Several hotel groups are asking us for a robot that takes room service to the guest's door at night, when only one person is on duty. It rides the lift alone, drives down the corridor and lets a guest get at their own order and nobody else's. I want two separate compartments, so that one trip serves two rooms. Each takes 10 kg and a box 250 mm wide, 300 deep and 220 high. Guests use a touchscreen standing up. Plan on 2,000 robots a year.

It shares corridors and lifts with people and luggage, so keep it within 480 mm wide, 550 long and 1,100 high, and let it turn on the spot inside a 700 mm circle. Two people must be able to lift it, so 65 kg empty at most. It does 1.2 m/s on the flat, gets over 15 mm sills at a crawl and climbs 1 in 12 ramps. It must stay put on those ramps when switched off, and it mustn't tip in a hard stop with the top compartment full. One charge lasts eight hours at three deliveries an hour, and it docks itself to recharge. A compartment opens within four seconds, never presses a hand with more than 150 N, and stays locked if the power fails. A stop button must cut everything that moves without relying on software. A spilt drink must not reach the electronics. It only works indoors.

We're a sheet-metal and plastics firm with a small machine shop. We won't make press tools for metal parts at this volume, and final assembly is two people with hand tools.

## Design

**What a full robot asks of its wheels**

At the brief's limits the robot weighs 65 + 20 = 85 kg, or 834 N. On a 1 in 12 ramp 834 × 0.083 = 69 N pulls it downhill, and rolling drag at about 2% adds 17 N. On 173 mm tyres that is 86 × 0.0865 / 2 = 3.7 N m a wheel. Bought 24 V hub motors give 6 N m rated, 18 peak and 160 rpm, which is 1.45 m/s. A motor inside the wheel needs no gearbox or belt and leaves the middle of the base free for the battery.

Each motor has a spring-applied 6 N m brake. Together they hold 2 × 6 / 0.0865 = 139 N at the floor with the power off, twice what the ramp needs.

**Keeping six wheels on the floor**

The turning circle puts the drive axle at mid-length. There the corners sweep about 595 mm. With the axle 160 mm further forward, on the front casters' line, the far corners would sweep about 870.

A mid axle needs casters at both ends, and a rigid base then fails on sills. With the front casters 15 mm up, the tyres would hang 15 × 182 / 320 = 8.5 mm off the floor. Sprung drive wheels would cure that, but a spring set for the empty robot gives little more grip when 20 kg goes in.

So each drive wheel shares a rocking carrier with a front caster. The pivot lies 65 mm ahead of the axle and 73 ahead of it is the trailing caster's contact, so the tyre takes 73 / 138 = 53% of the load on the carrier, empty or full. A 15 mm sill under a pair of tyres turns the carriers 6.2 degrees and pitches the body 1.8 the other way. That makes 8 degrees of the 9 that the rubber buffers allow.

Both carriers swing on one steel shaft with 16 mm journals, which keeps the wheels in line. The carriers are milled from 30 × 80 aluminium bar. Two flats on each motor's axle are squeezed between carrier and clamp plate and take the torque.

**Stopping hard with the top bay full**

In braking the body wants to roll forward over the pivot, so the pivot lies high, 140 mm up, and well forward. I estimate the centre of mass 100 mm behind it and 360 above it with 10 kg in the top bay. The rear casters then lift at 9.81 × 100 / 360 = 2.7 m/s². The brakes give 139 / 66 = 2.1 m/s² at that load. The motors could brake harder, so the driver's ramp must be set no steeper.

**Doors that take no corridor**

A hinged door as wide as the cabinet would sweep 420 mm into the corridor and into the guest. Sliding doors stay inside the outline. The upper door is flush and slides down 283 mm. The lower one is set 15 mm further in and slides up 283 behind it. An open door covers the other bay, so a guest reaches only one. The price is that two guests can't be served at once.

Each door is a moulded skin on a rolled 2 mm aluminium frame. The frame's wings reach through side slots to two miniature ball rails, with carriages 230 mm apart. Two racks and two pinions on one cross shaft stop the door from cocking.

A moving door weighs about 2 kg, so 20 N, and I allow 30 N with friction. The worm gearmotor is limited to 0.9 N m on a 15 mm pitch radius, which is 60 N. At 60 rpm the door moves 94 mm/s and takes 3.0 s. If the current limit fails, a clutch slips at 1.3 / 0.015 = 87 N. A door moving down adds its weight, so a hand feels up to 107 N.

Springs throw a solenoid bolt across each shut door, rated at 1,000 N. Without power the bays stay locked.

**A slot for the scanner**

A lidar on the roof would look over suitcases. It hangs under the deck instead, with its head above it, and scans at 231 mm, through a slot between base and cabinet. Four 20 mm steel posts carry the cabinet across the slot. A tapered waist hides them and leaves 240 degrees free. Ultrasonic sensors and a depth camera look above and below that plane; their fields of view have to be worked out against table tops that the 996 mm cabinet would hit.

**Steel low, aluminium high, plastic outside**

Nothing in metal needs a press tool. Pan and bridges are 3 mm galvanised steel, laser-cut and bent, where weight helps stability. Deck, floor, shelves and roof are 5052 aluminium, 2 to 4 mm. The two guide uprights are extruded, because one section then carries the shoulders for both doors' rails.

The skins are 3 mm ABS and the base covers PC-ABS, injection moulded. At 2,000 a year moulds suit the rounded corners, ribs and bosses. They ask for 0.6 degrees of draft, and 3 degrees along edges where the mould's halves shut on each other. The racks are milled in aluminium and the pinions moulded in acetal.

Each bay has a one-piece moulded liner and a loose tray that holds about 0.75 litre. The touchscreen is pressed against a closed-cell gasket, so a spill on top stays on the glass.

**Power, stopping and cables**

The 24 V, 15 Ah pack holds 360 Wh. At a mean 45 W that is 8.0 hours. It charges through two contacts under the nose, 20 mm off the floor.

Each of the stop button's two contacts feeds its own relay. The relays are in series, and either one cuts wheels and doors and drops the brakes. A separate button lifts the brakes, so that staff can push a stopped robot away. As drawn, each press lifts them for about a minute, which would let it roll away on a ramp, so the power board's timer must be cut to 0.2 s, to lift them only while the button is held. The button sits 80 mm above the floor, too low to hold while pushing upright, so it must move up.

Battery, motors, driver, rails, casters, locks, sensors, computer and screen are bought. One trunk with power, CAN and USB rises through grommets in deck and floor and is tied along a guide upright. Motor leads loop freely for the carriers' swing. No cable rides on a door.

**Building and opening it**

The pan comes first, with pivot, carriers, wheels and battery. The two bridges follow with their boards, then the deck. The cabinet frame is bolted on and takes shelves, door drives, liners and doors. Roof, front panel, top cap, side panels and base covers close it, and the battery is plugged in just before the covers. For service, the front cover and then the front panel come off and uncover the door motors and their board.

**Against the brief**

- Size: met, 428 × 496 × 996 mm over the bumpers against 480 × 550 × 1,100. Turning circle: met, about 595 against 700.
- Mass: met on paper. I budgeted 50 kg and the pieces add up to about 56, or 57 with the bigger pack; scanner and ballast must share the 8 left. To be weighed. Handholds for two people to lift it by must be added.
- Bays: met. A tray's floor is 277 × 343 and the opening over its lip 250 high. A 10 kg box bends the 2 mm shelf with 98 × (334 / 4 - 250 / 8) = 5,100 N mm; over the box's 300 mm that is 26 MPa, and 5052-H32 yields at 160 or more.
- Own order only: the doors open one bay at a time, but how the screen tells guests apart has to be worked out.
- Speed and ramps: met by the motor figures, 1.45 m/s against 1.2 and 6 N m against 3.7. Holding when off: met, 139 N against 69, except in the minute after the release button is pressed.
- Sills: to be tested. The contacts clear 15 mm by 5, but from rest the front casters need a tyre friction of about 0.6, and the tyres themselves about 0.7, so a tread must be chosen that grips a metal sill that well.
- Hard stop: to be tested, 2.1 m/s² against 2.7.
- Sharing corridors with people: missed at full speed, as only software stops it before a person or a stair.
- Eight hours: missed. A new pack just lasts on paper, but worn to 80% it gives 360 × 0.8 / 45 = 6.4 hours. It needs 20 Ah, about 1 kg more and a third bigger, so the rear bridge must rise about 20 mm to clear the pack, and its casters, board and stop switch have to be laid out again. Worn to 80%, that gives 480 × 0.8 / 45 = 8.5 hours; the 45 W must still be measured, with the new scanner.
- Opening time: met, 3.0 s and 0.1 for the bolt, against 4. Hand force: met in a steady press, 107 N against 150; the impact is to be tested.
- Locked without power: met. Stop without software: met by the low button, missed for a standing hand.
- Spills: to be tested.
- Touchscreen: met, level and 991 mm up. Docking and riding lifts alone: to be tested.
- Tooling and assembly: met. Screws and pins make most joints; nuts are pressed into the sheet beforehand, and lenses, windows, bumpers and gasket are bonded.

I see some weak spots. The stop button sits 155 mm above the floor, too low for a standing hand. A second must go up by the screen, in series with it and sealed against spills. The wiring for it and for the raised release button has to be worked out first, as the trunk's plug on the power board has no free pin. A forward push of about 53 N on the top makes the empty body nod onto its front buffers. Ballast on the rear bridge, beside its board, must raise that, though the 8 kg left under the limit add at most 8 × 9.81 × 225 / 856 = 21 N; its weight has to be worked out from the push that topples the robot, within 65 kg. The bumpers only protect at creeping speed. A safety-rated scanner must replace the lidar and open the stop relays in time from full speed; it is dearer and may need a taller slot. No sensor looks down for stairs, so the map and the depth camera must keep it off them. Drop sensors high behind the front panel, looking down ahead of the nose, must see an edge beyond braking distance and open the same relays. With both bays full the brakes alone take 85 × 1.2² / (2 × 139) = 0.44 m on the flat, and more down a ramp; the delays of sensors, relays and brakes have to be added before scanner and drop sensors can be chosen and aimed. With a dead pack the brakes stay on, and it has to be dragged with about 140 N.

I haven't put these changes into the model that follows; all of them hold up its release.

design.py (build123d, millimetres) builds the pieces and their assembly, and ends with product, the parts list, where each made piece names the folder of its shop programs. Its other words: bodies: what moves as one, the first standing still; joins: how the copies of a body hold; joints: a tree, each at 0 in the pose drawn; stops: copies that meet at the end of a range; couples: gears, screws, belts and cables; rolls: how it runs on the floor; order: each copy with the way it comes from, and how far; show: about six seconds of the product at work; along: threaded on before the wire is fixed; carries: the load of its use; yearly: how many are made in a year; spec: the ratings, loads, sizes and flows of such a product; drives: what moves each axis; tools: tool points with their payload; harnesses: wires and cables with their ends, holds and runs, cut to length. Part 1 of 4:

FILE: design.py
"""Hotel delivery robot: differential-drive base, two cargo bays behind sliding doors, touchscreen in a crowned top.

The sensor end is the front (-y), the doors are at the rear (+y).
"""
import math
from functools import cache

from build123d import *


# ---- Skin
WIDTH, LENGTH, HEIGHT, CORNER = 420, 490, 996, 70
SIDE, END = WIDTH / 2, LENGTH / 2
WALL, RIB, DRAFT = 3, 1.8, 0.6  # mouldings
ROOT_R, SHUT_OFF = WALL / 2, 3  # inside corners of mouldings; the least lean at which a mould's halves shut on each other
SLOPE, SHUT_SLOPE = math.tan(math.radians(DRAFT)), math.tan(math.radians(SHUT_OFF))
WRAP_Y = END - CORNER + 1  # front panel, doors and sill end here
SEAM = 1
CLEARANCE = 30
BASE_Z, BASE_TOP, BASE_ROLL, BASE_LIP = 50, 224, 10, 12
SKIRT_INSET, BUMPER_PROUD = 12, 3  # the bumper meets a wall before the covers do
SKIN_Z, SKIN_TOP = 242, 944
SKIN_H = SKIN_TOP - SKIN_Z
CAP_Z, RIM_Z, PLATEAU_INSET = SKIN_TOP + SEAM, 980, 55
SILL_TOP, SILL_ROLL, SLOT_END = 278, 8, 335
UPPER_DOOR_Z, LOWER_DOOR_Z, LOWER_DOOR_TOP, RECESS = 563, 281, 597, 15
LIGHT_X, LIGHT_Z, LIGHT_H = (78, 202), 183, 17
SONAR_Z, SONAR_PITCH, SONAR_D, CORNER_SONAR_X, CORNER_SONAR_TURN = 261, 27, 14, 149, 10
EYE_Z, EYE_PITCH, EYE_D, EYE_RIM, PINHOLE = 189, 28, 14, 18, (40, 196, 4)
SIDE_VENT, SIDE_VENT_Z = (40, 8), 62
DOCK_Z, DOCK_WINDOW = 116, (36, 16)
STOP_Z, STOP_D, DISH_D, DISH_DEPTH, DISH_FLARE = 155, 34, 60, 16, 20  # the button lies flush in a dish, with room for fingers to twist it
RELEASE_X, RELEASE_Z, RELEASE_D = -128, 80, 19
CAMERA_X, CAMERA_Z, CAMERA_D, MIC_X, MIC_Z, MIC_D = 90, 963, 16, 25, 951, 5.5
POWER_BUTTON_Y = 216
SCREEN_OPENING, SCREEN_Y, OPENING_CORNER, OPENING_BEVEL = (226, 130), 52, 3, 1.5
SCREEN, GLASS_T, GLASS_CORNER = (238, 146), 2, 5  # the glass's edge lies under the cap
LCD = (235, 143, 5)  # outline of the standard 10.1 inch panel behind the glass
WAIST = [(60, -138), (195, -58), (195, 140), (140, 195)]  # leaves the lidar 240 degrees
WAIST_H, RIBBON_TAIL_X = 30.5, 45
FACET = math.degrees(math.atan2(HEIGHT - RIM_Z, PLATEAU_INSET - 0.5))
POWER_BUTTON_Z = HEIGHT - (POWER_BUTTON_Y - END + PLATEAU_INSET) * math.tan(math.radians(FACET))

# ---- Levels of the frame: underside and thickness
PAN_Z, PAN_T = CLEARANCE, 3
BRIDGE_Z, BRIDGE_T = 100, 3
DECK_Z, DECK_T = 209, 4
FLOOR_Z, FLOOR_T = 246, 4
SHELF_Z, SHELF_T = (279, 663), 2
ROOF_Z, ROOF_T = 936, 3
BRACKET_T = 2
PAN_TOP, BRIDGE_TOP, DECK_TOP, FLOOR_TOP, ROOF_TOP = PAN_Z + PAN_T, BRIDGE_Z + BRIDGE_T, DECK_Z + DECK_T, FLOOR_Z + FLOOR_T, ROOF_Z + ROOF_T
CLEAR, CLOSE_M3 = {3: 3.4, 4: 4.5, 5: 5.5, 6: 6.6, 8: 9}, 3.2  # ISO 273 medium, and fine
PITCH = {3: 0.5, 4: 0.7, 5: 0.8, 6: 1, 8: 1.25}
CLINCH, CLINCH_SHANK = {3: 4.2, 4: 5.4, 5: 6.4, 6: 8.7}, 0.9  # holes for clinch nuts and standoffs
FOAM_T, FOAM_GAP = 3, 2  # gasket and pads are squeezed by a third

# ---- Fastening of the skin
SHELF_FRONT, SHELF_SCREW_UP = -234.5, 15  # the shelves back the front panel's ribs
LUG_IN, LUG_OFF, LUG_T, LUG_W, TONGUE_H, ROOF_INSET = 9.5, 100, 2.4, 40, 6, 6
SIDE_SCREWS = [(s * (SIDE - LUG_IN), t * LUG_OFF) for s in (-1, 1) for t in (-1, 1)]
PANEL_SCREWS = [(s * LUG_OFF, LUG_IN - END) for s in (-1, 1)]
COVER_SCREW_Z, COVER_SCREW_X, COVER_SCREW_Y = 44, 74, 94
SILL_SCREWS = [(x, 222) for x in (-130, -45, 45, 130)]
WAIST_SCREWS = [(s * 180, y) for s in (-1, 1) for y in (-38, 115)]
CAP_BOSSES, CAP_SEAT_Z, CAP_FOOT_OUT = [(s * 140, y) for y in (-110, 140) for s in (-1, 1)], HEIGHT - 15, 40
CAP_FEET = [(x + math.copysign(CAP_FOOT_OUT, x), y) for x, y in CAP_BOSSES]
CAP_SCREWS, CAP_STUDS, CAP_SLIDE = CAP_FEET[:2], CAP_FEET[2:], 9  # the studs slide into keyholes; the screws are reached behind the side panels
SHOULDER_D, SHOULDER_HEAD = 5, 9
GLASS_Z, SCREEN_BACK, SCREEN_FENCE = HEIGHT - WALL - FOAM_GAP, 18, 10  # the gasket is bonded between the cap and the glass's face
SCREEN_BOSSES, SCREEN_SEAT_Z = [(s * 80, SCREEN_Y + t * 82) for s in (-1, 1) for t in (-1, 1)], GLASS_Z - SCREEN_BACK
SCREEN_PLATE, SCREEN_PLATE_T = (176, 180), 3
SCREEN_PLATE_Z = SCREEN_SEAT_Z - SCREEN_PLATE_T
SONAR_BOX = (48, 14, 22)
BASE_SONAR_Z = DECK_Z - SONAR_BOX[2] / 2

# ---- Bays and doors
BAY_W, BAY_H, BAY_D, BAY_Y, BAY_FLANGE = 320, 268, 369, 197, (348, 272)
BAY_SCREW_X, BAY_SCREW_UP = 168, (30, 238)
TRAY, TRAY_FLARE, TRAY_LIP = (280, 346, 10), 3, 12
FASCIA_T, THRESHOLD = 2, (280, 16)
FRAME_INSET, FRAME_T = 8, 2
DOOR_SCREW_X = 122
DOOR_TRAVEL = 283
MODULE, PINION_TEETH, PINION_FACE, PINION_HUB, BACKLASH, MESH_PLAY = 1.5, 20, 7, 9, 0.25, 0.15
PITCH_R, TOOTH_PITCH = MODULE * PINION_TEETH / 2, MODULE * math.pi
SHAFT_D, SHAFT_L, SHAFT_Y, SHAFT_Z = 8, 396, 114, (580, 636)  # pairs are (lower door, upper door)
PIN_D, PIN_X, CLUTCH_PIN_X, PINION_PIN, PINION_BORE = 3, 188, -56, 11, SHAFT_D + 0.05
OUTPUT_D, OUTPUT_X, OUTPUT_FLAT = 14, (-28, 21), 6
OUTPUT_ROOM = 4  # round each gearbox's hollow shaft in the motor bracket, which sinks with the laden shelf
CLUTCH_D, CLUTCH_X, CLUTCH_SCREW_X = 32, (-48, -18), -23
SPACER_L = (3.5, 9.5)  # from bush to pinion, less 0.5: they keep the shafts in place
RACK_L, RACK_W, RACK_BACK, RACK_SCREW_BACK, RACK_SCREWS, RACK_GAPS = 306, 8, 13.5, 7.5, (-135, 0, 135), 65
RACK_Y, RACK_Z = SHAFT_Y + PITCH_R + MESH_PLAY, (SHAFT_Z[0] - 30 * TOOTH_PITCH, SHAFT_Z[1] + 30 * TOOTH_PITCH)
DOOR_INSET, DOOR_Z, DOOR_H = (RECESS, 0), (LOWER_DOOR_Z, UPPER_DOOR_Z), (LOWER_DOOR_TOP - LOWER_DOOR_Z, SKIN_TOP - UPPER_DOOR_Z)
DOOR_LIP = (10, 12)
WING_X = tuple(SIDE - inset - FRAME_INSET - FRAME_T for inset in DOOR_INSET)
WING_Y, WING_Z = (131.5, 58), ((286, 592), (622, 932))
RAIL_L, RAIL_W, RAIL_HEIGHT, CARRIAGE_L, CARRIAGE_HOLES = 565, 12, 13, 45.4, 20  # MGN12H miniature ball rail
RAIL_HOLES = [25 * k for k in range(-11, 12)]
RAIL_SCREWS = [[RAIL_HOLES[n] for n in used] for used in ((2, 6, 11, 15, 19, 22), (0, 3, 7, 11, 16, 20))]
RAIL_X, RAIL_Y = tuple(x - RAIL_HEIGHT for x in WING_X), (158, 74)
CARRIAGE_SPAN, CARRIAGE_MIDDLE = 230, (445, 765)  # two on each rail, so that one is always near the mesh
CARRIAGE_Z = [(z - CARRIAGE_SPAN / 2, z + CARRIAGE_SPAN / 2) for z in CARRIAGE_MIDDLE]
RAIL_Z = (CARRIAGE_MIDDLE[0] + DOOR_TRAVEL / 2, CARRIAGE_MIDDLE[1] - DOOR_TRAVEL / 2)
DATUM_X, DATUM_Y = tuple(x + 2.5 for x in RAIL_X), (RAIL_Y[0] - RAIL_W / 2, RAIL_Y[1] + RAIL_W / 2)  # the shoulders that the rails lie against
BUFFER_D, BUFFER_Y = 10, (169.5, 62.5)
BUFFER_OFF = (DOOR_TRAVEL + CARRIAGE_SPAN + CARRIAGE_L + BUFFER_D) / 2
END_SWITCHES = [(176, 136, 597), (176, 136, 564), (199, 94, 617), (199, 94, 654)]  # lower shut, open, upper shut, open: 1 off rack or wing, which leaves them there
END_SWITCH_L = 45
LOCKS = [(-175, 136, 596.5), (-195, 96, 617.5)]  # their noses; the bolts stand over the lower door's rack and under the upper door's wing
LOCK_NOSE, LOCK_BODY, LOCK_PITCH, BOLT_D, BOLT_STROKE = (12, 40), (26, 45), 1, 8, 8  # diameter, length; the nose is M12 x 1
PLUNGER, PLUNGER_Z, LOCK_TAIL_D, LOCK_LEAD_Z = (12, 20), -45, 4, -50
LOCK_TIES = [(-50, -45), (-125, 20)]
GEARBOX_W, GEARBOX_HOLES, MOTOR_END = 32, [(y, z) for y in (14, -26) for z in (-14, 14)], -108
MOTOR_STUDS, MOTOR_BRACKET_X, TORQUE_PIN = [(32.5, 82), (32.5, 128)], GEARBOX_W / 2 + 1.5, GEARBOX_HOLES[3]
BEAD, BEAD_AT, BEAD_PINS, BEAD_PIN_DEPTH, BEAD_THREAD = (8, 20), (194, 161), (-6, 6), 10, 10  # leaves each wing a slot under 8 wide
BEADS = [(s * BEAD_AT[0], BEAD_AT[1]) for s in (-1, 1)]
BEAD_FEET = [(x, y + off) for x, y in BEADS for off in BEAD_PINS]
GUARD_X, GUARD_Y, GUARD_Z, GUARD_H, GUARD_T = SIDE - WALL - 0.2, (30, 171.5), 630, 598, 2
GUARD_SCREW_X, GUARD_SCREWS, GUARD_SEAT = 194, [140 * k for k in range(-2, 3)], GUARD_Y[0] + GUARD_T

# ---- Cabinet frame
UPRIGHT_X, UPRIGHT_L = 167, ROOF_Z - FLOOR_TOP
JAMB = (183.5, 175.5, 178.5)  # tip and faces of the fin that hides the lower rail
GUIDE_SECTION = [(182, GUARD_SEAT), (202, GUARD_SEAT), (202, 37), (RAIL_X[1], 37), (RAIL_X[1], DATUM_Y[1]), (DATUM_X[1], DATUM_Y[1]), (DATUM_X[1], 83), (RAIL_X[0], 83),
                 (RAIL_X[0], 149), (DATUM_X[0], 149), (DATUM_X[0], DATUM_Y[0]), (RAIL_X[0], DATUM_Y[0]), (RAIL_X[0], JAMB[1]), JAMB[:2], JAMB[::2], (174, JAMB[2]),
                 (174, BAY_Y), (162, BAY_Y), (162, 185), (UPRIGHT_X, 185), (UPRIGHT_X, 69), (182, 69)]
FRONT_SECTION = [(UPRIGHT_X, -170), (206.5, -170), (206.5, -165), (178, -165), (178, -159), (172, -159), (172, -135), (UPRIGHT_X, -135)]
GUIDE_ENDS, FRONT_END = [(177, 75), (168, 191)], (172.5, -164.5)
UPRIGHT_ENDS = [(s * x, y) for s in (-1, 1) for x, y in (*GUIDE_ENDS, FRONT_END)]
SHELF_SCREW_Y = (-143, 100, 140)
TRUNK_TIE_Y, TRUNK_TIE_Z, TIE_HOLE = (41, 50), (340, 445, 550, 705, 850), 5
POSTS, POST_D, POST_PILOT = [(s * 114, y) for s in (-1, 1) for y in (-78, 140)], 20, 11
POST_PILOT_L, POST_THREAD = 3, 17
POST_L = FLOOR_Z - DECK_TOP + 2 * POST_PILOT_L
TRUNK_HOLE, WIRE_HOLE = 30, 20
TRUNK_WAY, ROOF_TRUNK, SONAR_WAY = (125, 0), (176, 10), (-42, -100)  # the ways go straight through deck and floor

# ---- Running gear
TRACK, WHEEL_D, TYRE_W = 336, 173, 46
AXLE_Z, AXLE_D, AXLE_FLATS, AXLE_END = WHEEL_D / 2, 16, 14, 63
CASTER_X, CASTER_Y, CASTER_D, CASTER_TRAIL, CASTER_HOLES = 125, 160, 75, 22, 23
CASTER_SWING = (-6, 20)  # how far a front caster's wheel moves along y with its carrier, the buffers squeezed
# Each wheel carrier is a rocker that shares its load between a drive wheel and a front caster: the tyres carry two fifths of the weight, empty or laden.
# Its pivot lies so high and so far forward that the tyres slip, at a friction of up to 0.8, before braking can lift the rear casters.
CARRIER_X, PIVOT_Y, PIVOT_Z = 120, -65, 140
BUMP, REBOUND = 9, 5  # degrees that the drive wheel swings up and down; a 15 mm sill takes 8.2 under the tyres and 4.5 under the front casters
CARRIER_W, CARRIER_H, CARRIER_Y, CARRIER_Z = 30, 80, (-188, 46), 80
NOSE_H, TAIL_H, EAR_L = 50, 42, 40  # the pivot's ear keeps the bar's full height
NOSE_TOP, CLAMP_T, CLAMP_SCREWS, CLAMP_THREAD = CARRIER_Z + NOSE_H, 10, (7, 14), 16
AXLE_SLOT = (AXLE_D + 0.2, AXLE_Z + AXLE_FLATS / 2 - CARRIER_Z)
CLAMP_L, CLAMP_Z = 46, AXLE_Z - AXLE_FLATS / 2 - CLAMP_T  # 0.5 under the carrier, so that it squeezes the axle's flats
CASTER_PAD, PAD_SCREWS = (60, 62, 15), [(CARRIER_X - CASTER_X, y) for y in (-18, 18)]
PAD_SEAT = (CASTER_PAD[1] / 2 - CASTER_Y, BRIDGE_Z + CASTER_PAD[2] - CARRIER_Z)  # y and depth of the step in the carrier's nose
PIVOT_D, PIVOT_BAR, PIVOT_PILLAR, PILLAR_SCREW_Y, PILLAR_THREAD = 16, 20, (20, 30), 8, 16
JOURNAL_D, CARRIER_BORE, PIVOT_ROOM = PIVOT_D - 0.05, PIVOT_D + 2, CARRIER_W / 2 + 1.2  # a bush's flange and 0.2 of play
PIVOT_PILLAR_X, PIVOT_END = CARRIER_X - PIVOT_ROOM - PIVOT_PILLAR[0] / 2, CARRIER_X + PIVOT_ROOM
JOURNAL_L = PIVOT_PILLAR[0] + 2 * PIVOT_ROOM
PILLAR_SCREWS = [(s * PIVOT_PILLAR_X, PIVOT_Y + t * PILLAR_SCREW_Y) for s in (-1, 1) for t in (-1, 1)]
# Pushed onto its front buffers, the body still holds the charge contacts 5 off the floor
ROCKER_STOPS, STOP_PILLAR_L, ROCKER_BUFFER = [(s * CARRIER_X, y) for s in (-1, 1) for y in (-CASTER_Y, 34)], 55, (20, 15)
END_THREAD = 13  # depth of the M6 in round pillars and the pivot shaft
# Tyres and front casters sweep the pan's level out to the skirt, so the front cover's side screws go into brackets that reach over the carriers
COVER_ROOT_Y, COVER_ROOT_W, COVER_ROOT_Z, COVER_ROOT_THREAD = PIVOT_Y - PIVOT_PILLAR[1] / 2, 18, (120, 180), 9
COVER_ARM_Z, COVER_ARM_TURN = (167, 195), 18
COVER_LEG, COVER_TAB = (15, 40), (-15, 8)  # the leg's width at foot and top; the tab's bend and tip from the screw

# ---- Base frame and what it carries
PAN_END, BULKHEAD_Y, BRIDGE_X, BRIDGE_Y, FRONT_BRIDGE_X = 224, 218, 160, 102, 90
STOP_COLLAR, STOP_STROKE, STOP_CROWN = END - DISH_DEPTH - BULKHEAD_Y, 4, END - BULKHEAD_Y
LOW_PILLAR_X, LOW_PILLAR_Y, HIGH_PILLAR, PILLAR_D = (60, 70), 112, (149, 113), 12  # front, rear
LOW_PILLARS = [(s * x, t * LOW_PILLAR_Y) for s in (-1, 1) for t, x in zip((-1, 1), LOW_PILLAR_X)]
HIGH_PILLARS = [(s * HIGH_PILLAR[0], HIGH_PILLAR[1]) for s in (-1, 1)]
BRIDGE_TAB_SCREWS = [(s * x, -200) for s in (-1, 1) for x in (70, 140)]
FRONT_WAY, REAR_WAY = (50, 140), (55, 140)
BATTERY, BATTERY_Y, BATTERY_PAD, PAD_CORNER = (116, 180, 62), 112, (44, 18), 3
STRAP_Y, STRAP_SCREW_X, STOP_SCREW, STOP_OFF = 66, 73, (25, 12.5), BATTERY[1] / 2 + FOAM_GAP
BATTERY_SCREWS = [(s * STRAP_SCREW_X, STRAP_Y) for s in (-1, 1)] + [(s * STOP_SCREW[0], BATTERY_Y + t * (STOP_OFF + STOP_SCREW[1])) for t in (-1, 1) for s in (-1, 1)]
STRAP_TOP, STRAP_TIE, BRAKE_TIE, TRUNK_MOUNT = PAN_TOP + BATTERY[2] + FOAM_GAP + BRACKET_T, (-8, 52), (16, 52), (62, 0)
DRIVER, DRIVER_Y, DRIVER_SCREWS = (97, 150, 31), -140, [(s * 43.5, y) for s in (-1, 1) for y in (-200, -114)]
SHOE, SHOE_Y, SHOE_SCREW, CONTACT_STUD, CONTACT_T = (42, 60, 8.5), -216, (11, -195), (9, -211), 1.5
CONTACT, SHOE_RIB, TOWER_TOP = (12, 42), 1.2, PAN_TOP + 3
BOARD, BOARD_Y, BOARD_Z, BOARD_T, BOARD_CORNER = (170, 72), 157, BRIDGE_Z + 12, 1.6, 2
BOARD_HOLES = [(x, y) for x in (-80, 0, 80) for y in (-31, 31)]
LIGHT_BOARD, LIGHT_BOARD_X, LIGHT_BOARD_Y, LIGHT_HOLE_X = (88, 20), 118, BULKHEAD_Y - BRIDGE_T + 10, 24
LIDAR_Y, LIDAR_HOLES, LIDAR_HEAD = -175, 24, 50
DEPTH_SCREW_X, DEPTH_SOCKET_X, DOCK_SCREW_X = 22.5, 39, 14
SONAR_SCREW_X, SONAR_NOSE = 15, 12.5
PAN_TIES = [(0, -150, 90), (-55, -40, 90), (-92, 20, 90)]  # x, y and the cable's heading
DECK_TIES = [(22, 62, 90), (22, -62, 90), (-165, -90, 135), (165, -90, 45), (-187, 90, 90), (-173, 210, 50), (-70, 229, 0)]
FLOOR_TIES = [(-72, -175, 90)]

# ---- Electronics in the cabinet
DOOR_BOARD, DOOR_BOARD_AT, DOOR_BOARD_HOLES = (110, 70), (75, -60), (50, 30)
DOOR_BOARD_Z = SHELF_Z[1] + SHELF_T - 10
COMPUTER, COMPUTER_Y, COMPUTER_HOLES = (150, 100, 38), -112, (65, 40)
SPEAKER_AT, SPEAKER_HOLE_X, FAN_AT, FAN_HOLES = (-115, -194), 29, (-35, -194), 16  # 40 mm fan
CAMERA_SEAT_Y, CAMERA_FEET, MODULE_SCREW_X = -226, [(40, -208), (75, -208)], 11
SPEAKER_SCREWS = [(SPEAKER_AT[0] + s * SPEAKER_HOLE_X, SPEAKER_AT[1]) for s in (-1, 1)]
FAN_SCREWS = [(FAN_AT[0] + s * FAN_HOLES, FAN_AT[1] + s * FAN_HOLES) for s in (-1, 1)]
ROOF_TIES, TIE_MOUNT = [(80, 22, 0), (25, 125, 90)], (96, 45)
VESA = 75  # VESA 75, M4
DISPLAY = (222, 125)  # 10.1 inch

# ---- Sockets of the bought units
BATTERY_PORT, SUPPLY_PORT, PHASE_PORT, HALL_PORT = (-36, 48), (0, -16), (22, -10), (26, -22)  # x, z
BUS_PORT_Y, DOCK_PORT_Y, RELEASE_PORT = 62, -12, (6, 0, -28)
LIDAR_PORT_Z, RIBBON_PORT_Y, SCREEN_PORT_X = 192, -226, -20
PORT_UP, REAR_PORTS, FRONT_PORTS = 14, (32, 10, -12, -55), (58, 25, -25, -60)  # depth, lidar, supply, screen; camera, microphone, fan, speaker

X, Y, Z = Vector(1, 0, 0), Vector(0, 1, 0), Vector(0, 0, 1)
CUT, KEEP = Mode.SUBTRACT, Mode.INTERSECT
BOTH = (-1, 1)
DOORS = LOWER, UPPER = (0, 1)
ENDS = (Rot(0, 0, 0), Rot(0, 0, 180))  # front, rear


# ---- Features, each worked into the piece that is being built

def four(x, y):
    """The corners of a centred pattern."""
    return [(s * x, t * y) for s in BOTH for t in BOTH]


def about(size, middle=0):
    return (middle - size / 2, middle + size / 2)


def block(x, y, z, mode=Mode.ADD):
    """A box between two values on each axis."""
    add(Solid.make_box(*(abs(b - a) for a, b in (x, y, z)), Plane((min(x), min(y), min(z)))), mode=mode)


def pegs(points, way, d, length, flare=0, mode=Mode.ADD):
    """A cylinder from each point along way; flare widens it by that angle."""
    far = d / 2 + length * math.tan(math.radians(flare))
    planes = [Plane(p, z_dir=way) for p in points]
    add([Solid.make_cone(d / 2, far, length, p) if flare else Solid.make_cylinder(d / 2, length, p) for p in planes], mode=mode)


def holes(points, way, d, depth, flare=0):
    pegs(points, way, d, depth, flare, CUT)


def blind_threads(points, way, size, depth):
    """Tapped to depth, the core hole three pitches deeper."""
    pitch = PITCH[size]
    holes(points, way, size, depth)
    holes(points, way, round(size - pitch, 1), depth + 3 * pitch)


def bosses(points, way, length, screw):
    """Screw bosses from their seats to a wall that lies length further along way."""
    pegs(points, way, round(2.2 * screw), length + 1, DRAFT)
    holes(points, way, round(0.82 * screw + length * SLOPE, 1), length + 1.5, -DRAFT)


def rib(at, way, along, length, height, root=RIB):
    """A drafted rib that stands on a wall at its middle point."""
    with BuildSketch(Plane(at, x_dir=along, z_dir=way)) as foot:
        Rectangle(length, root)
    extrude(foot.sketch, amount=height, taper=DRAFT)


def turned(profile, mode=Mode.ADD):
    """A body of revolution about z through (radius, z) points."""
    with BuildSketch(Plane.XZ) as half:
        Polygon(*profile, align=None)
    revolve(half.sketch, Axis.Z, mode=mode)


def across(y):
    """The plane at y that shows x and z; it faces -y."""
    return Plane.XZ.offset(-y)


def level(z):
    return Plane.XY.offset(z)


def edges_along(piece, sketch):
    """The edges of the piece that lie on the sketch's outline."""
    rim = sketch.wire()
    return piece.edges().filter_by(lambda e: rim.distance_to(e @ 0.5) < 0.01)


def rounded(plane, w, h, r, middle=(0, 0)):
    with BuildSketch(plane) as s:
        with Locations(middle):
            RectangleRounded(w, h, r)
    return s.sketch


def obround(plane, w, h, middles, turn=0):
    with BuildSketch(plane) as s:
        with Locations(*middles):
            SlotOverall(w, h, rotation=turn)
    return s.sketch


def outline(plane, points, r=0):
    """A polygon, counter-clockwise whichever way it is given, with all its corners rounded."""
    if sum(a[0] * b[1] - a[1] * b[0] for a, b in zip(points, [*points[1:], points[0]])) < 0:
        points = points[::-1]
    with BuildSketch(plane) as s:
        Polygon(*points, align=None)
        if r:
            fillet(s.vertices(), r)
    return s.sketch


def symmetric(half):
    """The points of an outline from those on its +x side."""
    return [*half, *((-x, y) for x, y in reversed(half))]


def plan(inset, z):
    """The robot's outline from above."""
    return rounded(level(z), WIDTH - 2 * inset, LENGTH - 2 * inset, CORNER - inset)


def pierce(points, d, t, z=0):
    """Holes through a level plate."""
    holes([(x, y, z) for x, y in points], Z, d, t)


def flange(corner, out, up, length, height, t):
    """Bends a leg up from a plate's edge, inside radius t, with its reliefs. corner: the middle of the outer, sharp corner."""
    side = out.cross(up)
    plane = Plane(corner, x_dir=out, z_dir=side)
    extrude(outline(plane, [(-3 * t, 0), (t, 0), (t, t), (-3 * t, t)]), amount=length / 2 + 1.5 * t, both=True, mode=CUT)
    with BuildSketch(plane) as section:
        Polygon((-3 * t, 0), (0, 0), (0, height), (-t, height), (-t, t), (-3 * t, t), align=None)
        fillet(section.vertices().sort_by_distance((0, 0, 0))[0], 2 * t)
        fillet(section.vertices().sort_by_distance((-t, t, 0))[0], t)
    extrude(section.sketch, amount=length / 2, both=True)


def tie_bridges(ties, t):
    """Two slots with a bar between them, for a cable tie."""
    for x, y, heading in ties:
        aside = Y.rotate(Axis.Z, heading) * 4.5
        extrude(obround(Plane.XY, 9, 4.2, [(x + s * aside.X, y + s * aside.Y) for s in BOTH], heading), amount=t, mode=CUT)


def at(point, way, x_dir=None):
    """A place whose z points along way: a screw's head, a stud's tip."""
    return Plane(point, x_dir=x_dir, z_dir=way).location


def shifted(points, by):
    return [(x + by[0], y + by[1]) for x, y in points]


# Ultrasonic modules: three on the floor plate; left, right and rear under the deck
FRONT_SONARS = [Location((k * CORNER_SONAR_X, 0.5 + 3 * abs(k) - END, FLOOR_TOP), (0, 0, k * CORNER_SONAR_TURN)) * Pos(0, SONAR_NOSE) for k in (-1, 0, 1)]
BASE_SONARS = [Rot(0, 0, turn) * Location((0, 0.5 + SONAR_NOSE - far, DECK_Z), (0, 180, 0)) for turn, far in ((-90, SIDE), (90, SIDE), (180, END))]


def sonar_screws(places):
    return [tuple((place * Pos(s * SONAR_SCREW_X, 0)).position)[:2] for place in places for s in BOTH]


# ---- The skin's outer bodies

@cache
def wrap_body(inset, z0, z1):
    """The front end with its two corners; top and bottom lean by the draft"""
    lean = CORNER * SLOPE
    with BuildPart() as p:
        extrude(plan(inset, z0 - 1), amount=z1 - z0 + 2)
        side = [(-WRAP_Y, z0), (-WRAP_Y, z1), (-WRAP_Y - CORNER, z1 - lean), (-WRAP_Y - CORNER, z0 + lean)]
        extrude(outline(Plane.YZ, side), amount=WIDTH, both=True, mode=KEEP)
    return p.part


def base_half_width(inset, y):
    return SIDE + 1 - inset - abs(y) * SLOPE


def base_plan(inset, z, to_y=10, slope=SLOPE):
    """Half of the base from above; its sides close in by the draft"""
    side = [(base_half_width(inset, COVER_SCREW_Y) + (y + COVER_SCREW_Y) * slope, y) for y in (inset - END, to_y)]
    with BuildSketch(level(z)) as s:
        Polygon(*symmetric(side), align=None)
        fillet(s.vertices().group_by(Axis.Y)[0], CORNER - inset)
    return s.sketch


def edge_plan(inset, z, to_y=10):
    """The same for lip and skirt, along whose edges the mould shuts: their sides lean more, about the side screws"""
    return base_plan(inset, z, to_y, SHUT_SLOPE)


def skirt_seats(depth, z):
    """(point, outward way) at each side screw of the covers, depth inside the skirt's face."""
    seats = [(Vector(s * base_half_width(SKIRT_INSET, COVER_SCREW_Y), t * COVER_SCREW_Y, z), Vector(s, t * SHUT_SLOPE).normalized()) for s, t in four(1, 1)]
    return [(point - out * depth, out) for point, out in seats]


@cache
def base_body(depth, to_y=10):
    """Half of the base, depth under its surface: level below, falling to the nose above, with a rolled edge."""
    top = BASE_TOP - BASE_Z - depth
    with BuildPart() as p:
        extrude(base_plan(depth, depth, to_y), amount=top + 5)
        split(bisect_by=Plane((0, 0, top), z_dir=(0, -2 * SLOPE, 1)), keep=Keep.BOTTOM)
        fillet(p.faces().sort_by(Axis.Z)[-1].edges().sort_by(Axis.Y)[:-1], BASE_ROLL - depth)
        skirt = edge_plan(SKIRT_INSET + depth, depth, to_y)
        extrude(skirt, amount=CLEARANCE - BASE_Z - 2 * depth)
        fillet(edges_along(p, skirt).filter_by(lambda e: e.center().Y < to_y - 1), ROOT_R + depth)
    return p.part


@cache
def light_body(side, grow):
    """The light bar's outline, drawn through the corner with draft."""
    (x0, x1), flare = LIGHT_X, 1.4
    at = [(side * (x0 + x1) / 2, LIGHT_Z - BASE_Z)]
    with BuildPart() as p:
        loft([obround(across(y), x1 - x0 + 2 * g, LIGHT_H + 2 * g, at) for y, g in ((-END - 1, grow), (-WRAP_Y - 10, grow + flare))], ruled=True)
    return p.part


@cache
def cap_body(depth):
    """The crowned top, depth under its surface: skirt, facets and plateau."""
    knee = depth * math.tan(math.radians(45 - FACET / 2))
    crease = depth * math.tan(math.radians(FACET / 2))
    with BuildPart() as p:
        loft([plan(depth, -depth), plan(depth + 0.5, RIM_Z - CAP_Z - knee), plan(PLATEAU_INSET + crease, HEIGHT - CAP_Z - depth)], ruled=True)
        fillet(p.edges().group_by(Axis.Z)[2], 4.5 - depth)
        fillet(p.edges().group_by(Axis.Z)[-1], 20 - depth)
    return p.part


@cache
def sill_body(depth, inset=0, draft=1):
    """The ledge under the doors, as a whole ring."""
    high = SILL_TOP - SKIN_Z
    with BuildPart() as p:
        extrude(plan(inset, -depth), amount=high, taper=draft)
        fillet(p.edges().group_by(Axis.Z)[-1], SILL_ROLL - depth)
    return p.part


def sill_hollow(depth):
    """Its inside leans more than its outside, as the mould shuts on that face beyond the sill's ends"""
    return sill_body(depth, depth - 0.6, SHUT_OFF)


def waist_plan(inset, z):
    with BuildSketch(level(z)) as s:
        Polygon(*symmetric(WAIST), align=None)
        if inset:
            offset(amount=-inset, kind=Kind.INTERSECTION)
        fillet(s.vertices(), 16 - inset)
    return s.sketch


def bay_section(depth, y):
    high = BAY_H + 2 * y * SLOPE
    return rounded(across(y), BAY_W + 2 * y * SLOPE - 2 * depth, high - 2 * depth, 16 - depth, (0, high / 2))


@cache
def bay_body(depth, to_y):
    """A cargo bay, depth inside its outer surface: level floor, drafted sides and ceiling."""
    with BuildPart() as p:
        loft([bay_section(depth, y) for y in (to_y, depth - BAY_D)], ruled=True)
        fillet(p.faces().sort_by(Axis.Y)[0].edges(), 8 - depth)
    return p.part


def tray_body(depth):
    wide, long, high = TRAY
    with BuildPart() as p:
        loft([rounded(level(z), wide + 2 * g, long + 2 * g, 14 + g) for z, g in ((depth, -0.7 * depth), (high, TRAY_FLARE - depth))], ruled=True)
    return p.part


# ---- Covers

def screen_outline(size, r, grow, z):
    return rounded(level(z), size[0] + 2 * grow, size[1] + 2 * grow, r + grow, (0, SCREEN_Y))


@cache
def make_top_cap():
    top = HEIGHT - CAP_Z
    with BuildPart() as p:
        add(cap_body(0))
        add(cap_body(WALL), mode=CUT)
        # A fence centres the glass and stiffens the gasket's seat
        seat, lean = top - WALL, SCREEN_FENCE * SLOPE
        for root, tip, mode in ((0.5 + RIB, 0.5 + RIB - lean, Mode.ADD), (0.5, 0.5 + lean, CUT)):
            loft([screen_outline(SCREEN, GLASS_CORNER, root, seat), screen_outline(SCREEN, GLASS_CORNER, tip, seat - SCREEN_FENCE)], ruled=True, mode=mode)
        # The screen's bevelled opening
        loft([screen_outline(SCREEN_OPENING, OPENING_CORNER, grow, z) for grow, z in ((0, seat), (0, top - OPENING_BEVEL), (OPENING_BEVEL, top))], ruled=True, mode=CUT)
        bosses([(x, y, CAP_SEAT_Z - CAP_Z) for x, y in CAP_BOSSES], Z, HEIGHT - WALL - CAP_SEAT_Z, 3.5)
        bosses([(x, y, SCREEN_SEAT_Z - CAP_Z) for x, y in SCREEN_BOSSES], Z, HEIGHT - WALL - SCREEN_SEAT_Z, 3.5)
        for y in (-165, -115, -65, 150):
            rib((0, y, top - WALL + 0.5), -Z, X, 250, 6.5)
        holes([(CAMERA_X, -END, CAMERA_Z - CAP_Z)], Y, CAMERA_D, 5)
        holes([(MIC_X, -END, MIC_Z - CAP_Z)], Y, MIC_D, 5)
        normal = Z.rotate(Axis.X, -FACET)
        holes([Vector(0, POWER_BUTTON_Y, POWER_BUTTON_Z - CAP_Z) + normal], -normal, 12.2, 6)
    return p.part


@cache
def panel_fixings():
    """Behind an outer face at x = 0: two tongues go up behind the cap's skirt, and two lugs are screwed to the floor from below"""
    back = 0.4 - ROOF_INSET
    with BuildPart() as p:
        for y in (-LUG_OFF, LUG_OFF):
            rib((-WALL, y, FLOOR_Z - SKIN_Z - LUG_T / 2), -X, Y, LUG_W, 11.5, LUG_T)
            holes([(-LUG_IN, y, 0)], Z, CLEAR[3], 5)
            rib((-WALL, y, ROOF_Z + ROOF_T / 2 - SKIN_Z), -X, Y, LUG_W, -back - WALL)  # against the roof's edge
            block((back, -WALL), about(LUG_W, y), (SKIN_H - LUG_T, SKIN_H))
            block((back, -WALL - 0.3), about(LUG_W, y), (SKIN_H, SKIN_H + TONGUE_H))
    return p.part


@cache
def make_front_panel():
    corner = SONAR_PITCH / 2 * math.cos(math.radians(CORNER_SONAR_TURN))
    with BuildPart() as p:
        add(wrap_body(0, 0, SKIN_H))
        extrude(plan(WALL, -1), amount=SKIN_H + 2, mode=CUT)
        ports = [s * x for s in BOTH for x in (SONAR_PITCH / 2, CORNER_SONAR_X - corner, CORNER_SONAR_X + corner)]
        holes([(x, -END, SONAR_Z - SKIN_Z) for x in ports], Y, SONAR_D + 1.8, 14, -DRAFT)
        add(Location((0, -END, 0), (0, 0, -90)) * panel_fixings())
        for x in (-120, -45, 45, 120):
            rib((x, WALL - END - 0.5, SKIN_H / 2 + 15), Y, Z, SKIN_H - 60, 7.5)
    return p.part


@cache
def make_side_panel():
    """Outer face at x = 0."""
    wide = 2 * (WRAP_Y - SEAM)
    with BuildPart() as p:
        block((-WALL, 0), about(wide), (0, SKIN_H))
        for s in BOTH:
            rib((-WALL, s * 20, SKIN_H / 2), -X, Z, SKIN_H - 60, 12)
            rib((-WALL, s * (wide / 2 - 2), SKIN_H / 2), -X, Z, SKIN_H - 34, 2)
        add(panel_fixings())
    return p.part


def door_screws(high):
    return [(s * DOOR_SCREW_X, z) for s in BOTH for z in (28, high / 2, high - 28)]


def door(k):
    """A door that wraps both corners, with a lip along its top and bottom."""
    inset, high, lip = DOOR_INSET[k], DOOR_H[k], DOOR_LIP[k]
    with BuildPart() as hollow:
        add(wrap_body(inset + WALL, WALL, high - WALL))
        fillet([e for end in (0, -1) for e in hollow.faces().sort_by(Axis.Z)[end].edges().sort_by(Axis.Y)[:-1]], ROOT_R)
    with BuildPart() as p:
        add(wrap_body(inset, 0, high))
        add(hollow.part, mode=CUT)
        extrude(plan(inset + lip, -1), amount=high + 2, mode=CUT)
        bosses([(x, inset + FRAME_INSET - END, z) for x, z in door_screws(high)], -Y, FRAME_INSET - WALL, 2.9)
    return p.part


@cache
def make_upper_door():
    return door(UPPER)


@cache
def make_lower_door():
    return door(LOWER)


@cache
def make_door_sill():
    high = SILL_TOP - SKIN_Z
    with BuildPart() as p:
        add(sill_body(0))
        add(sill_hollow(WALL), mode=CUT)
        split(bisect_by=Plane((0, WRAP_Y, 0), z_dir=(0, 1, -SLOPE)))
        extrude(rounded(level(0), BAY_FLANGE[0] + 6, 80, 10, (0, BAY_Y + 5 - 40)), amount=high, mode=CUT)
        block(about(2 * JAMB[0] + 2), (0, JAMB[2] + 1), (0, high), CUT)
        for s in BOTH:  # the horns that end the door slots
            block((s * 187, s * 201), (171.5, WRAP_Y + 1), (high - WALL, high))
            rib((s * 194.5, 173.5, high), Z, X, 10, SLOT_END - SILL_TOP, WALL)
        bosses([(x, y, FLOOR_TOP - SKIN_Z) for x, y in SILL_SCREWS], Z, SILL_TOP - WALL - FLOOR_TOP, 3.5)
    return p.part


@cache
def make_waist():
    """Hangs from the floor plate (z = 0) and hides the posts and the trunk."""
    high = WAIST_H
    with BuildPart() as p:
        loft([waist_plan(0.6, 0), waist_plan(0, -high)], ruled=True)
        loft([waist_plan(WALL + 0.6, -WALL), waist_plan(WALL, -high - 1)], ruled=True, mode=CUT)
        with BuildSketch():
            add(waist_plan(8, 0))
            with Locations(*[(x + math.copysign(4, x), y) for x, y in WAIST_SCREWS]):
                SlotOverall(24, 16, mode=CUT)
        extrude(amount=-WALL, mode=CUT)
        holes([(x, y, 0) for x, y in WAIST_SCREWS], -Z, CLEAR[4], WALL)
    return p.part


def seam_notches(grow):
    """Halves of the slots across the seam: the vent, and one port for both transducers of a side sensor"""
    slots = ((SIDE_VENT_Z, *SIDE_VENT), (BASE_SONAR_Z, SONAR_PITCH + SONAR_D + 1.2, SONAR_D + 1.2))
    with BuildSketch(Plane.YZ) as s:
        for middle, long, high in slots:
            z, r, deep = middle - BASE_Z, high / 2 + grow, long / 2 + grow
            end = r - 0.4
            mouth = end + deep * (SHUT_SLOPE + SLOPE)  # the mould shuts along these edges
            with BuildSketch(mode=Mode.PRIVATE) as notch:
                Polygon((-deep, z - end), (0, z - mouth), (0, z + mouth), (-deep, z + end), align=None)
                fillet(notch.vertices().group_by(Axis.X)[0], r - 0.6)
            add(notch.sketch)
    return s.sketch


@cache
def dish_body(depth):
    """The hollow round the stop button, depth under its surface."""
    with BuildPart() as p:
        pegs([(0, -END, STOP_Z - BASE_Z)], Y, DISH_D + 2 * depth, DISH_DEPTH + depth, -DISH_FLARE)
        fillet(p.faces().sort_by(Axis.Y)[-1].edges(), 3 + depth)
    return p.part


def base_cover(ports):
    """Half of the base's shell; ports are (x, z, diameter) in its nose."""
    with BuildPart() as p:
        add(base_body(0, -SEAM / 2))
        add(base_body(WALL), mode=CUT)
        fillet(edges_along(p, base_plan(WALL, WALL)), ROOT_R)
        extrude(edge_plan(BASE_LIP, 100), amount=100, mode=CUT)
        for s in BOTH:
            add(light_body(s, 0), mode=CUT)
        extrude(seam_notches(0), amount=WIDTH, both=True, mode=CUT)
        for x, z, d in ports:
            holes([(x, -END, z - BASE_Z)], Y, d, WALL + 1, -1.5)
        block(about(10, RIBBON_TAIL_X), (-END, -END + 20), (CLEARANCE - BASE_Z, CLEARANCE - BASE_Z + 9), CUT)  # for the ribbon switch's socket
        for s in BOTH:  # screws through the skirt
            holes([(s * COVER_SCREW_X, SKIRT_INSET - END, COVER_SCREW_Z - BASE_Z)], Y, CLEAR[4], WALL)
        for seat, out in skirt_seats(0, COVER_SCREW_Z - BASE_Z)[::2]:
            holes([seat], -out, CLEAR[4], WALL + 1)
    return p.part


@cache
def make_front_cover():
    with BuildPart() as p:
        add(base_cover([PINHOLE, *((k * EYE_PITCH, EYE_Z, EYE_D + 1.4) for k in (-1, 0, 1))]))
        holes([(k * EYE_PITCH, -END, EYE_Z - BASE_Z) for k in (-1, 0, 1)], Y, EYE_RIM, 2, -45)
        extrude(rounded(across(-END), *DOCK_WINDOW, 5, (0, DOCK_Z - BASE_Z)), amount=-WALL - 1, taper=1.5, mode=CUT)
    return p.part


@cache
def make_rear_cover():
    sonar = [(s * SONAR_PITCH / 2, BASE_SONAR_Z, SONAR_D + 1.4) for s in BOTH]
    with BuildPart() as p:
        add(base_cover([*sonar, (-RELEASE_X, RELEASE_Z, RELEASE_D + 0.4)]))
        add(dish_body(WALL))
        inside = p.edges().filter_by(GeomType.CIRCLE).filter_by_position(Axis.Y, *about(0.1, WALL - END))
        fillet(inside.sort_by(SortBy.RADIUS)[-1], ROOT_R)  # the dish's root
        add(dish_body(0), mode=CUT)
        holes([(0, DISH_DEPTH - END, STOP_Z - BASE_Z)], Y, STOP_D + 2, WALL, -1.5)  # the cover comes off over the button
    return p.part


@cache
def make_light_lens():
    """Fills the window and is bonded by its flange from inside; z = 0 is its middle."""
    down = Pos(0, 0, BASE_Z - LIGHT_Z)
    with BuildPart() as flange:
        add(down * light_body(1, 3))
        extrude(base_plan(WALL + 0.1, -20), amount=40, mode=KEEP)
    with BuildPart() as hollow:
        add(down * light_body(1, -2.4))
        extrude(base_plan(2, -20), amount=40, mode=KEEP)
    with BuildPart() as p:
        add(down * light_body(1, -0.3))
        extrude(base_plan(-0.3, -20), amount=40, mode=KEEP)
        add(flange.part)
        extrude(base_plan(WALL + 2.1, -20), amount=40, mode=CUT)
        add(hollow.part, mode=CUT)
    return p.part


@cache
def make_bumper():
    """A skinned foam band round half of the base; about 40 N presses it onto the ribbon switch behind its lip."""
    high = BASE_Z - CLEARANCE - 0.3
    with BuildPart() as p:
        extrude(base_plan(-BUMPER_PROUD, 0, -SEAM), amount=high)
        fillet(p.faces().sort_by(Axis.Z)[0].edges().sort_by(Axis.Y)[:-1], 3)
        extrude(edge_plan(SKIRT_INSET - 0.1, 0), amount=high, mode=CUT)
        fillet(edges_along(p, edge_plan(SKIRT_INSET - 0.1, high)), ROOT_R)  # clears the root of the cover's skirt
        extrude(edge_plan(SKIRT_INSET - 4, 0), amount=12, mode=CUT)
        for s in BOTH:  # notches for the cover's screws, which at the sides lean with the skirt
            z = COVER_SCREW_Z - CLEARANCE + 5
            extrude(obround(across(-END - BUMPER_PROUD), 19, 9, [(s * COVER_SCREW_X, z)], 90), amount=-20, mode=CUT)
        extrude(obround(Plane.YZ, 19, 9, [(-COVER_SCREW_Y - 0.4, z)], 90), amount=WIDTH, both=True, mode=CUT)
    return p.part


@cache
def make_dock_window():
    with BuildPart() as p:
        extrude(rounded(Plane.XY, DOCK_WINDOW[0] - 0.3, DOCK_WINDOW[1] - 0.3, 4.85), amount=WALL)
    return p.part


@cache
def make_camera_window():
    with BuildPart() as p:
        pegs([(0, 0, 0)], Z, CAMERA_D - 0.2, WALL)
    return p.part


@cache
def make_bay_liner():
    """Origin under the floor, at the back of the flange"""
    with BuildPart() as p:
        add(bay_body(0, 1))
        extrude(rounded(across(WALL), *BAY_FLANGE, 14, (0, BAY_FLANGE[1] / 2 - 2)), amount=WALL)
        add(bay_body(WALL, 10), mode=CUT)
        fillet(edges_along(p, bay_section(0, 0)), ROOT_R)
        fillet(edges_along(p, bay_section(WALL, WALL)), ROOT_R + WALL)
        pegs([(0, -BAY_D, BAY_H / 2)], -Y, 28, 1.5, -80)  # the gate's dimple
        holes([(0, WALL - BAY_D, BAY_H / 2)], -Y, 27.5, 1.5, -80)
        holes([(s * BAY_SCREW_X, 0, z) for s in BOTH for z in BAY_SCREW_UP], Y, CLEAR[4], WALL)
    return p.part


@cache
def make_spill_tray():
    """Lies on a bay's floor"""
    with BuildPart() as p:
        add(tray_body(0))
        add(tray_body(2), mode=CUT)
    return p.part


# ---- Base frame and suspension

PAN_TAB_W, PAN_TAB_Y, KEY_HOLE, TYRE_NOTCH_Y = 20, END - SKIRT_INSET - WALL, 10, 80


@cache
def make_chassis_pan():
    """Its side tabs lie flat against the rear cover's skirt."""
    seat, out = skirt_seats(WALL + 3 * PAN_T, 0)[-1]
    corner = seat + Z.cross(out) * PAN_TAB_W / 2
    with BuildPart() as p:
        with BuildSketch() as blank:
            Rectangle(2 * (corner.X + PAN_T), 2 * corner.Y)
            Rectangle(2 * COVER_SCREW_X + PAN_TAB_W, 2 * PAN_END - 1)
            sweep = 2 * CASTER_TRAIL + CASTER_D + 7
            with Locations(*[(s * CASTER_X, CASTER_Y) for s in BOTH]):
                Circle(sweep / 2, mode=CUT)
            with Locations(*[(s * CASTER_X, sum(CASTER_SWING) / 2 - CASTER_Y) for s in BOTH]):
                SlotCenterToCenter(CASTER_SWING[1] - CASTER_SWING[0], sweep, rotation=90, mode=CUT)  # the front casters swing with the carriers
            with Locations(*[(s * WIDTH / 2, TYRE_NOTCH_Y) for s in BOTH]):
                RectangleRounded(WIDTH - TRACK + TYRE_W + 8, END, 16, align=(Align.CENTER, Align.MAX), mode=CUT)  # open to the front, where the tyres swing
            fillet([blank.vertices().sort_by_distance((s * TRACK / 2, -TYRE_NOTCH_Y, 0))[0] for s in BOTH], 6)
            with Locations((-WIDTH / 2, 0), (WIDTH / 2, 0)):
                RectangleRounded(WIDTH - 2 * CARRIER_X + CARRIER_W + 6, CLAMP_L + 6, 6, mode=CUT)  # the axle clamps go in from below
            with Locations((0, CONTACT_STUD[1])):
                SlotOverall(32, 13, mode=CUT)
        extrude(amount=PAN_T)
        up = COVER_SCREW_Z - PAN_Z
        for seat, out in skirt_seats(WALL, 0)[1::2] + [(Vector(s * COVER_SCREW_X, t * PAN_TAB_Y), t * Y) for s, t in four(1, 1)]:
            flange(seat, out, Z, PAN_TAB_W, up + 8, PAN_T)
            holes([seat + Z * up], -out, CLINCH[4], PAN_T)
        pierce(PILLAR_SCREWS + LOW_PILLARS, CLEAR[6], PAN_T)
        pierce(BATTERY_SCREWS, CLINCH[4], PAN_T)
        pierce(DRIVER_SCREWS, KEY_HOLE, PAN_T)  # for a key to the wheel driver's screws
        pierce([(s * SHOE_SCREW[0], SHOE_SCREW[1]) for s in BOTH], CLEAR[3], PAN_T)
        tie_bridges(PAN_TIES, PAN_T)
    return p.part

def wall_holes(points, d):
    """Holes at (x, z) through a bridge's upright wall."""
    holes([(x, -BULKHEAD_Y, z - BRIDGE_Z) for x, z in points], Y, d, BRIDGE_T)


def wall_window(x, z, w, h, r):
    extrude(rounded(across(-BULKHEAD_Y), w, h, r, (x, z - BRIDGE_Z)), amount=-BRIDGE_T, mode=CUT)


def bridge(half, pillar_x):
    """A plate of that half width for a board, and an upright wall that holds two lights and carries the deck."""
    t, high = BRIDGE_T, DECK_Z - BRIDGE_Z
    with BuildPart() as p:
        block(about(2 * half), (3 * t - BULKHEAD_Y, -BRIDGE_Y), (0, t))
        fillet(p.edges().filter_by(Axis.Z).group_by(Axis.Y)[-1], 6)
        flange((0, -BULKHEAD_Y, 0), -Y, Z, 2 * half, 20, t)
        extrude(outline(across(-BULKHEAD_Y), symmetric([(half, 20), (BRIDGE_X, 68), (BRIDGE_X, high - 3 * t)])), amount=-t)
        for s in BOTH:
            flange((s * (BRIDGE_X - 52), -BULKHEAD_Y, high), Z, Y, 104, 26, t)
            pierce([(s * pillar_x, -LOW_PILLAR_Y)], CLEAR[6], t)
            wall_holes([(s * LIGHT_BOARD_X + k * LIGHT_HOLE_X, LIGHT_Z) for k in BOTH], CLINCH[3])
            wall_window(s * LIGHT_BOARD_X, LIGHT_Z, 24, 18, 5)
        pierce(shifted(BOARD_HOLES, (0, -BOARD_Y)), CLINCH[3], t)
        pierce(BRIDGE_TAB_SCREWS, CLINCH[5], t, high - t)
    return p.part


@cache
def make_front_bridge():
    """Lies between the wheel carriers; it holds the wheel driver, the depth camera and the dock sensor."""
    with BuildPart() as p:
        add(bridge(FRONT_BRIDGE_X, LOW_PILLAR_X[0]))
        wall_holes([(s * x, z) for s in BOTH for x, z in ((DEPTH_SCREW_X, EYE_Z), (DOCK_SCREW_X, DOCK_Z + 2))], CLEAR[3])
        wall_window(DEPTH_SOCKET_X, EYE_Z, 18, 12, 3)
        wall_holes([FRONT_WAY], WIRE_HOLE)
        pierce(DRIVER_SCREWS, CLINCH[4], BRIDGE_T)
    return p.part


@cache
def make_caster_bridge():
    """Carries the rear casters and the stop button."""
    with BuildPart() as p:
        add(bridge(BRIDGE_X, LOW_PILLAR_X[1]))
        for s in BOTH:
            pierce(shifted(four(CASTER_HOLES, CASTER_HOLES), (s * CASTER_X, -CASTER_Y)), CLINCH[6], BRIDGE_T)
            pierce([(s * HIGH_PILLAR[0], -HIGH_PILLAR[1])], CLEAR[6], BRIDGE_T)
            wall_window(s * 112, 139, 64, 38, 8)
        wall_holes([(0, STOP_Z)], 22.3)  # IEC 60947-5-1, D22
        wall_holes([REAR_WAY], TRUNK_HOLE)
    return p.part


@cache
def make_deck():
    with BuildPart() as p:
        extrude(rounded(Plane.XY, WIDTH - 14, LENGTH - 12, CORNER - 4), amount=DECK_T)
        pierce(PILLAR_SCREWS + ROCKER_STOPS + HIGH_PILLARS, CLEAR[6], DECK_T)
        pierce([(x, s * y) for s in BOTH for x, y in BRIDGE_TAB_SCREWS], CLEAR[5], DECK_T)
        pierce(POSTS, POST_PILOT + 0.2, DECK_T)
        pierce([(0, LIDAR_Y)], LIDAR_HEAD + 1, DECK_T)
        pierce(shifted(four(LIDAR_HOLES, LIDAR_HOLES), (0, LIDAR_Y)) + sonar_screws(BASE_SONARS), CLEAR[3], DECK_T)
        pierce([TRUNK_WAY], TRUNK_HOLE, DECK_T)
        pierce([SONAR_WAY], WIRE_HOLE, DECK_T)
        # Notches for a driver to the panels' screws
        extrude(obround(Plane.XY, 19, 9, four(SIDE - LUG_IN + 5, LUG_OFF)), amount=DECK_T, mode=CUT)
        extrude(obround(Plane.XY, 19, 9, shifted(PANEL_SCREWS, (0, -5)), 90), amount=DECK_T, mode=CUT)
        tie_bridges(DECK_TIES, DECK_T)
    return p.part


def pillar(d, length):
    """A round bar, tapped M6 at both ends."""
    with BuildPart() as p:
        pegs([(0, 0, 0)], Z, d, length)
        chamfer(p.edges().filter_by(GeomType.CIRCLE), 0.5)
        blind_threads([(0, 0, 0)], Z, 6, END_THREAD)
        blind_threads([(0, 0, length)], -Z, 6, END_THREAD)
    return p.part


@cache
def make_stop_pillar():
    return pillar(PILLAR_D, STOP_PILLAR_L)


@cache
def make_low_pillar():
    return pillar(PILLAR_D, BRIDGE_Z - PAN_TOP)


@cache
def make_high_pillar():
    return pillar(PILLAR_D, DECK_Z - BRIDGE_TOP)


@cache
def make_post():
    """Carries the cabinet across the lidar slot; its pilots locate deck and floor."""
    length = POST_L
    with BuildPart() as p:
        pegs([(0, 0, 0)], Z, POST_PILOT, length)
        chamfer(p.edges().filter_by(GeomType.CIRCLE), 0.5)
        pegs([(0, 0, POST_PILOT_L)], Z, POST_D, length - 2 * POST_PILOT_L)
        chamfer(p.edges().filter_by(GeomType.CIRCLE).group_by(SortBy.RADIUS)[-1], 0.5)
        blind_threads([(0, 0, 0)], Z, 8, POST_THREAD)
        blind_threads([(0, 0, length)], -Z, 8, POST_THREAD)
    return p.part


@cache
def make_pivot_pillar():
    """Stands between pan and deck, and holds the pivot shaft."""
    high, up = DECK_Z - PAN_TOP, PIVOT_Z - PAN_TOP
    with BuildPart() as p:
        block(about(PIVOT_PILLAR[0]), about(PIVOT_PILLAR[1]), (0, high))
        holes([(-PIVOT_PILLAR[0] / 2, 0, up)], X, PIVOT_D, PIVOT_PILLAR[0])
        holes([(0, 0, up)], Y, 6, PIVOT_PILLAR[1] / 2)
        for z, way in ((0, Z), (high, -Z)):
            blind_threads([(0, s * PILLAR_SCREW_Y, z) for s in BOTH], way, 6, PILLAR_THREAD)
        blind_threads([(0, COVER_ROOT_Y - PIVOT_Y, z - PAN_TOP) for z in COVER_ROOT_Z], Y, 4, COVER_ROOT_THREAD)
    return p.part


@cache
def make_right_cover_bracket():
    """From the pivot pillar over the carrier, and down ahead of the tyre to the front cover's skirt."""
    t, (under, top) = PAN_T, COVER_ARM_Z
    foot, shoulder = about(PAN_TAB_W, COVER_SCREW_Z)
    inner, outer = about(COVER_ROOT_W, PIVOT_PILLAR_X)
    seat, out = skirt_seats(WALL + t / 2, 0)[2]
    corner, tip = (seat + Z.cross(out) * far for far in COVER_TAB)
    root, inward = Vector(inner, COVER_ROOT_Y - t / 2), -X.rotate(Axis.Z, -COVER_ARM_TURN)
    reach = (root.Y - corner.Y) / inward.Y
    web = Plane(corner, x_dir=inward, z_dir=inward.cross(Z))
    with BuildPart() as p:
        with BuildSketch(level(foot)):
            with BuildLine():
                FilletPolyline(root, corner + inward * reach, corner, tip, radius=1.5 * t)
            trace(line_width=t)
        extrude(amount=top - foot)
        block((0, outer), (-END, 0), (0, COVER_ROOT_Z[0] - COVER_ROOT_W / 2), CUT)
        # The arch over the carrier, and the leg's edge above the tab
        extrude(outline(Plane.XZ, [(outer, 0), (PIVOT_END, 0), (PIVOT_END, under), (outer, under)], t), amount=END, mode=CUT)
        arch = [(COVER_LEG[0], foot - 2 * t), (reach, foot - 2 * t), (reach, under), (COVER_LEG[1], under)]
        edge = [(-t, shoulder), (3 * t, shoulder), (3 * t, top + t), (-t, top + t)]
        for points, r in ((arch, t), (edge, t / 2)):
            extrude(outline(web, points, r), amount=END, both=True, mode=CUT)
        holes([seat + out * t + Z * COVER_SCREW_Z], -out, CLINCH[4], 2 * t)
        holes([(PIVOT_PILLAR_X, COVER_ROOT_Y, z) for z in COVER_ROOT_Z], -Y, CLEAR[4], t)
    return p.part


@cache
def make_left_cover_bracket():
    with BuildPart() as p:
        add(make_right_cover_bracket())
        mirror(about=Plane.YZ, mode=Mode.REPLACE)
    return p.part


@cache
def make_pivot_shaft():
    """Along z from its middle. Both carriers swing on it, which keeps the wheels in line; its shoulders space the pillars."""
    with BuildPart() as p:
        Cylinder(JOURNAL_D / 2, 2 * PIVOT_END)
        chamfer(p.edges().filter_by(GeomType.CIRCLE), 0.5)
        Cylinder(PIVOT_BAR / 2, 2 * (PIVOT_END - JOURNAL_L))
        chamfer(p.edges().filter_by(GeomType.CIRCLE).group_by(SortBy.RADIUS)[-1], 0.5)
        for s in BOTH:
            blind_threads([(0, 0, s * PIVOT_END)], -s * Z, 6, END_THREAD)
    return p.part


@cache
def make_wheel_carrier():
    """Origin on its underside, below the axle."""
    with BuildPart() as p:
        block(about(CARRIER_W), CARRIER_Y, (0, CARRIER_H))
        holes([(-CARRIER_W / 2, PIVOT_Y, PIVOT_Z - CARRIER_Z)], X, CARRIER_BORE, CARRIER_W)
        chamfer(p.edges().filter_by(GeomType.CIRCLE), 0.5)
        for s, end, high in zip(BOTH, CARRIER_Y, (NOSE_H, TAIL_H)):
            block(about(CARRIER_W), (end, PIVOT_Y + s * EAR_L / 2), (high, CARRIER_H), CUT)
        block(about(CARRIER_W), about(AXLE_SLOT[0]), (0, AXLE_SLOT[1]), CUT)
        block(about(CARRIER_W), (CARRIER_Y[0], PAD_SEAT[0]), (0, PAD_SEAT[1]), CUT)
        blind_threads([(x, y, 0) for x, y in four(*CLAMP_SCREWS)], Z, 6, CLAMP_THREAD)
        pierce([(0, y - CASTER_Y) for _, y in PAD_SCREWS], CLEAR[6], NOSE_H)
    return p.part


@cache
def make_caster_pad():
    """Takes a front caster's plate; the step in the carrier squares it."""
    wide, long, high = CASTER_PAD
    with BuildPart() as p:
        block(about(wide), about(long), (0, high))
        pierce(four(CASTER_HOLES, CASTER_HOLES) + PAD_SCREWS, 6, high)
    return p.part


@cache
def make_axle_clamp():
    with BuildPart() as p:
        block(about(CARRIER_W), about(CLAMP_L), (0, CLAMP_T))
        pierce(four(*CLAMP_SCREWS), CLEAR[6], CLAMP_T)
    return p.part


def tube(outer, inner, length):
    with BuildPart() as p:
        with BuildSketch():
            Circle(outer / 2)
            Circle(inner / 2, mode=CUT)
        extrude(amount=length)
    return p.part


@cache
def make_battery_strap():
    t, half, high = BRACKET_T, BATTERY[0] / 2 + 0.5 + BRACKET_T, BATTERY[2] + FOAM_GAP
    with BuildPart() as p:
        block(about(2 * (half - 3 * t)), about(50), (high, high + t))
        for s in BOTH:
            flange((s * half, 0, high + t), s * X, -Z, 50, high - 2 * t, t)
            flange((s * (half - t), 0, 0), -Z, s * X, 50, 23, t)
        pierce([(s * STRAP_SCREW_X, 0) for s in BOTH], CLEAR[4], t)
    return p.part
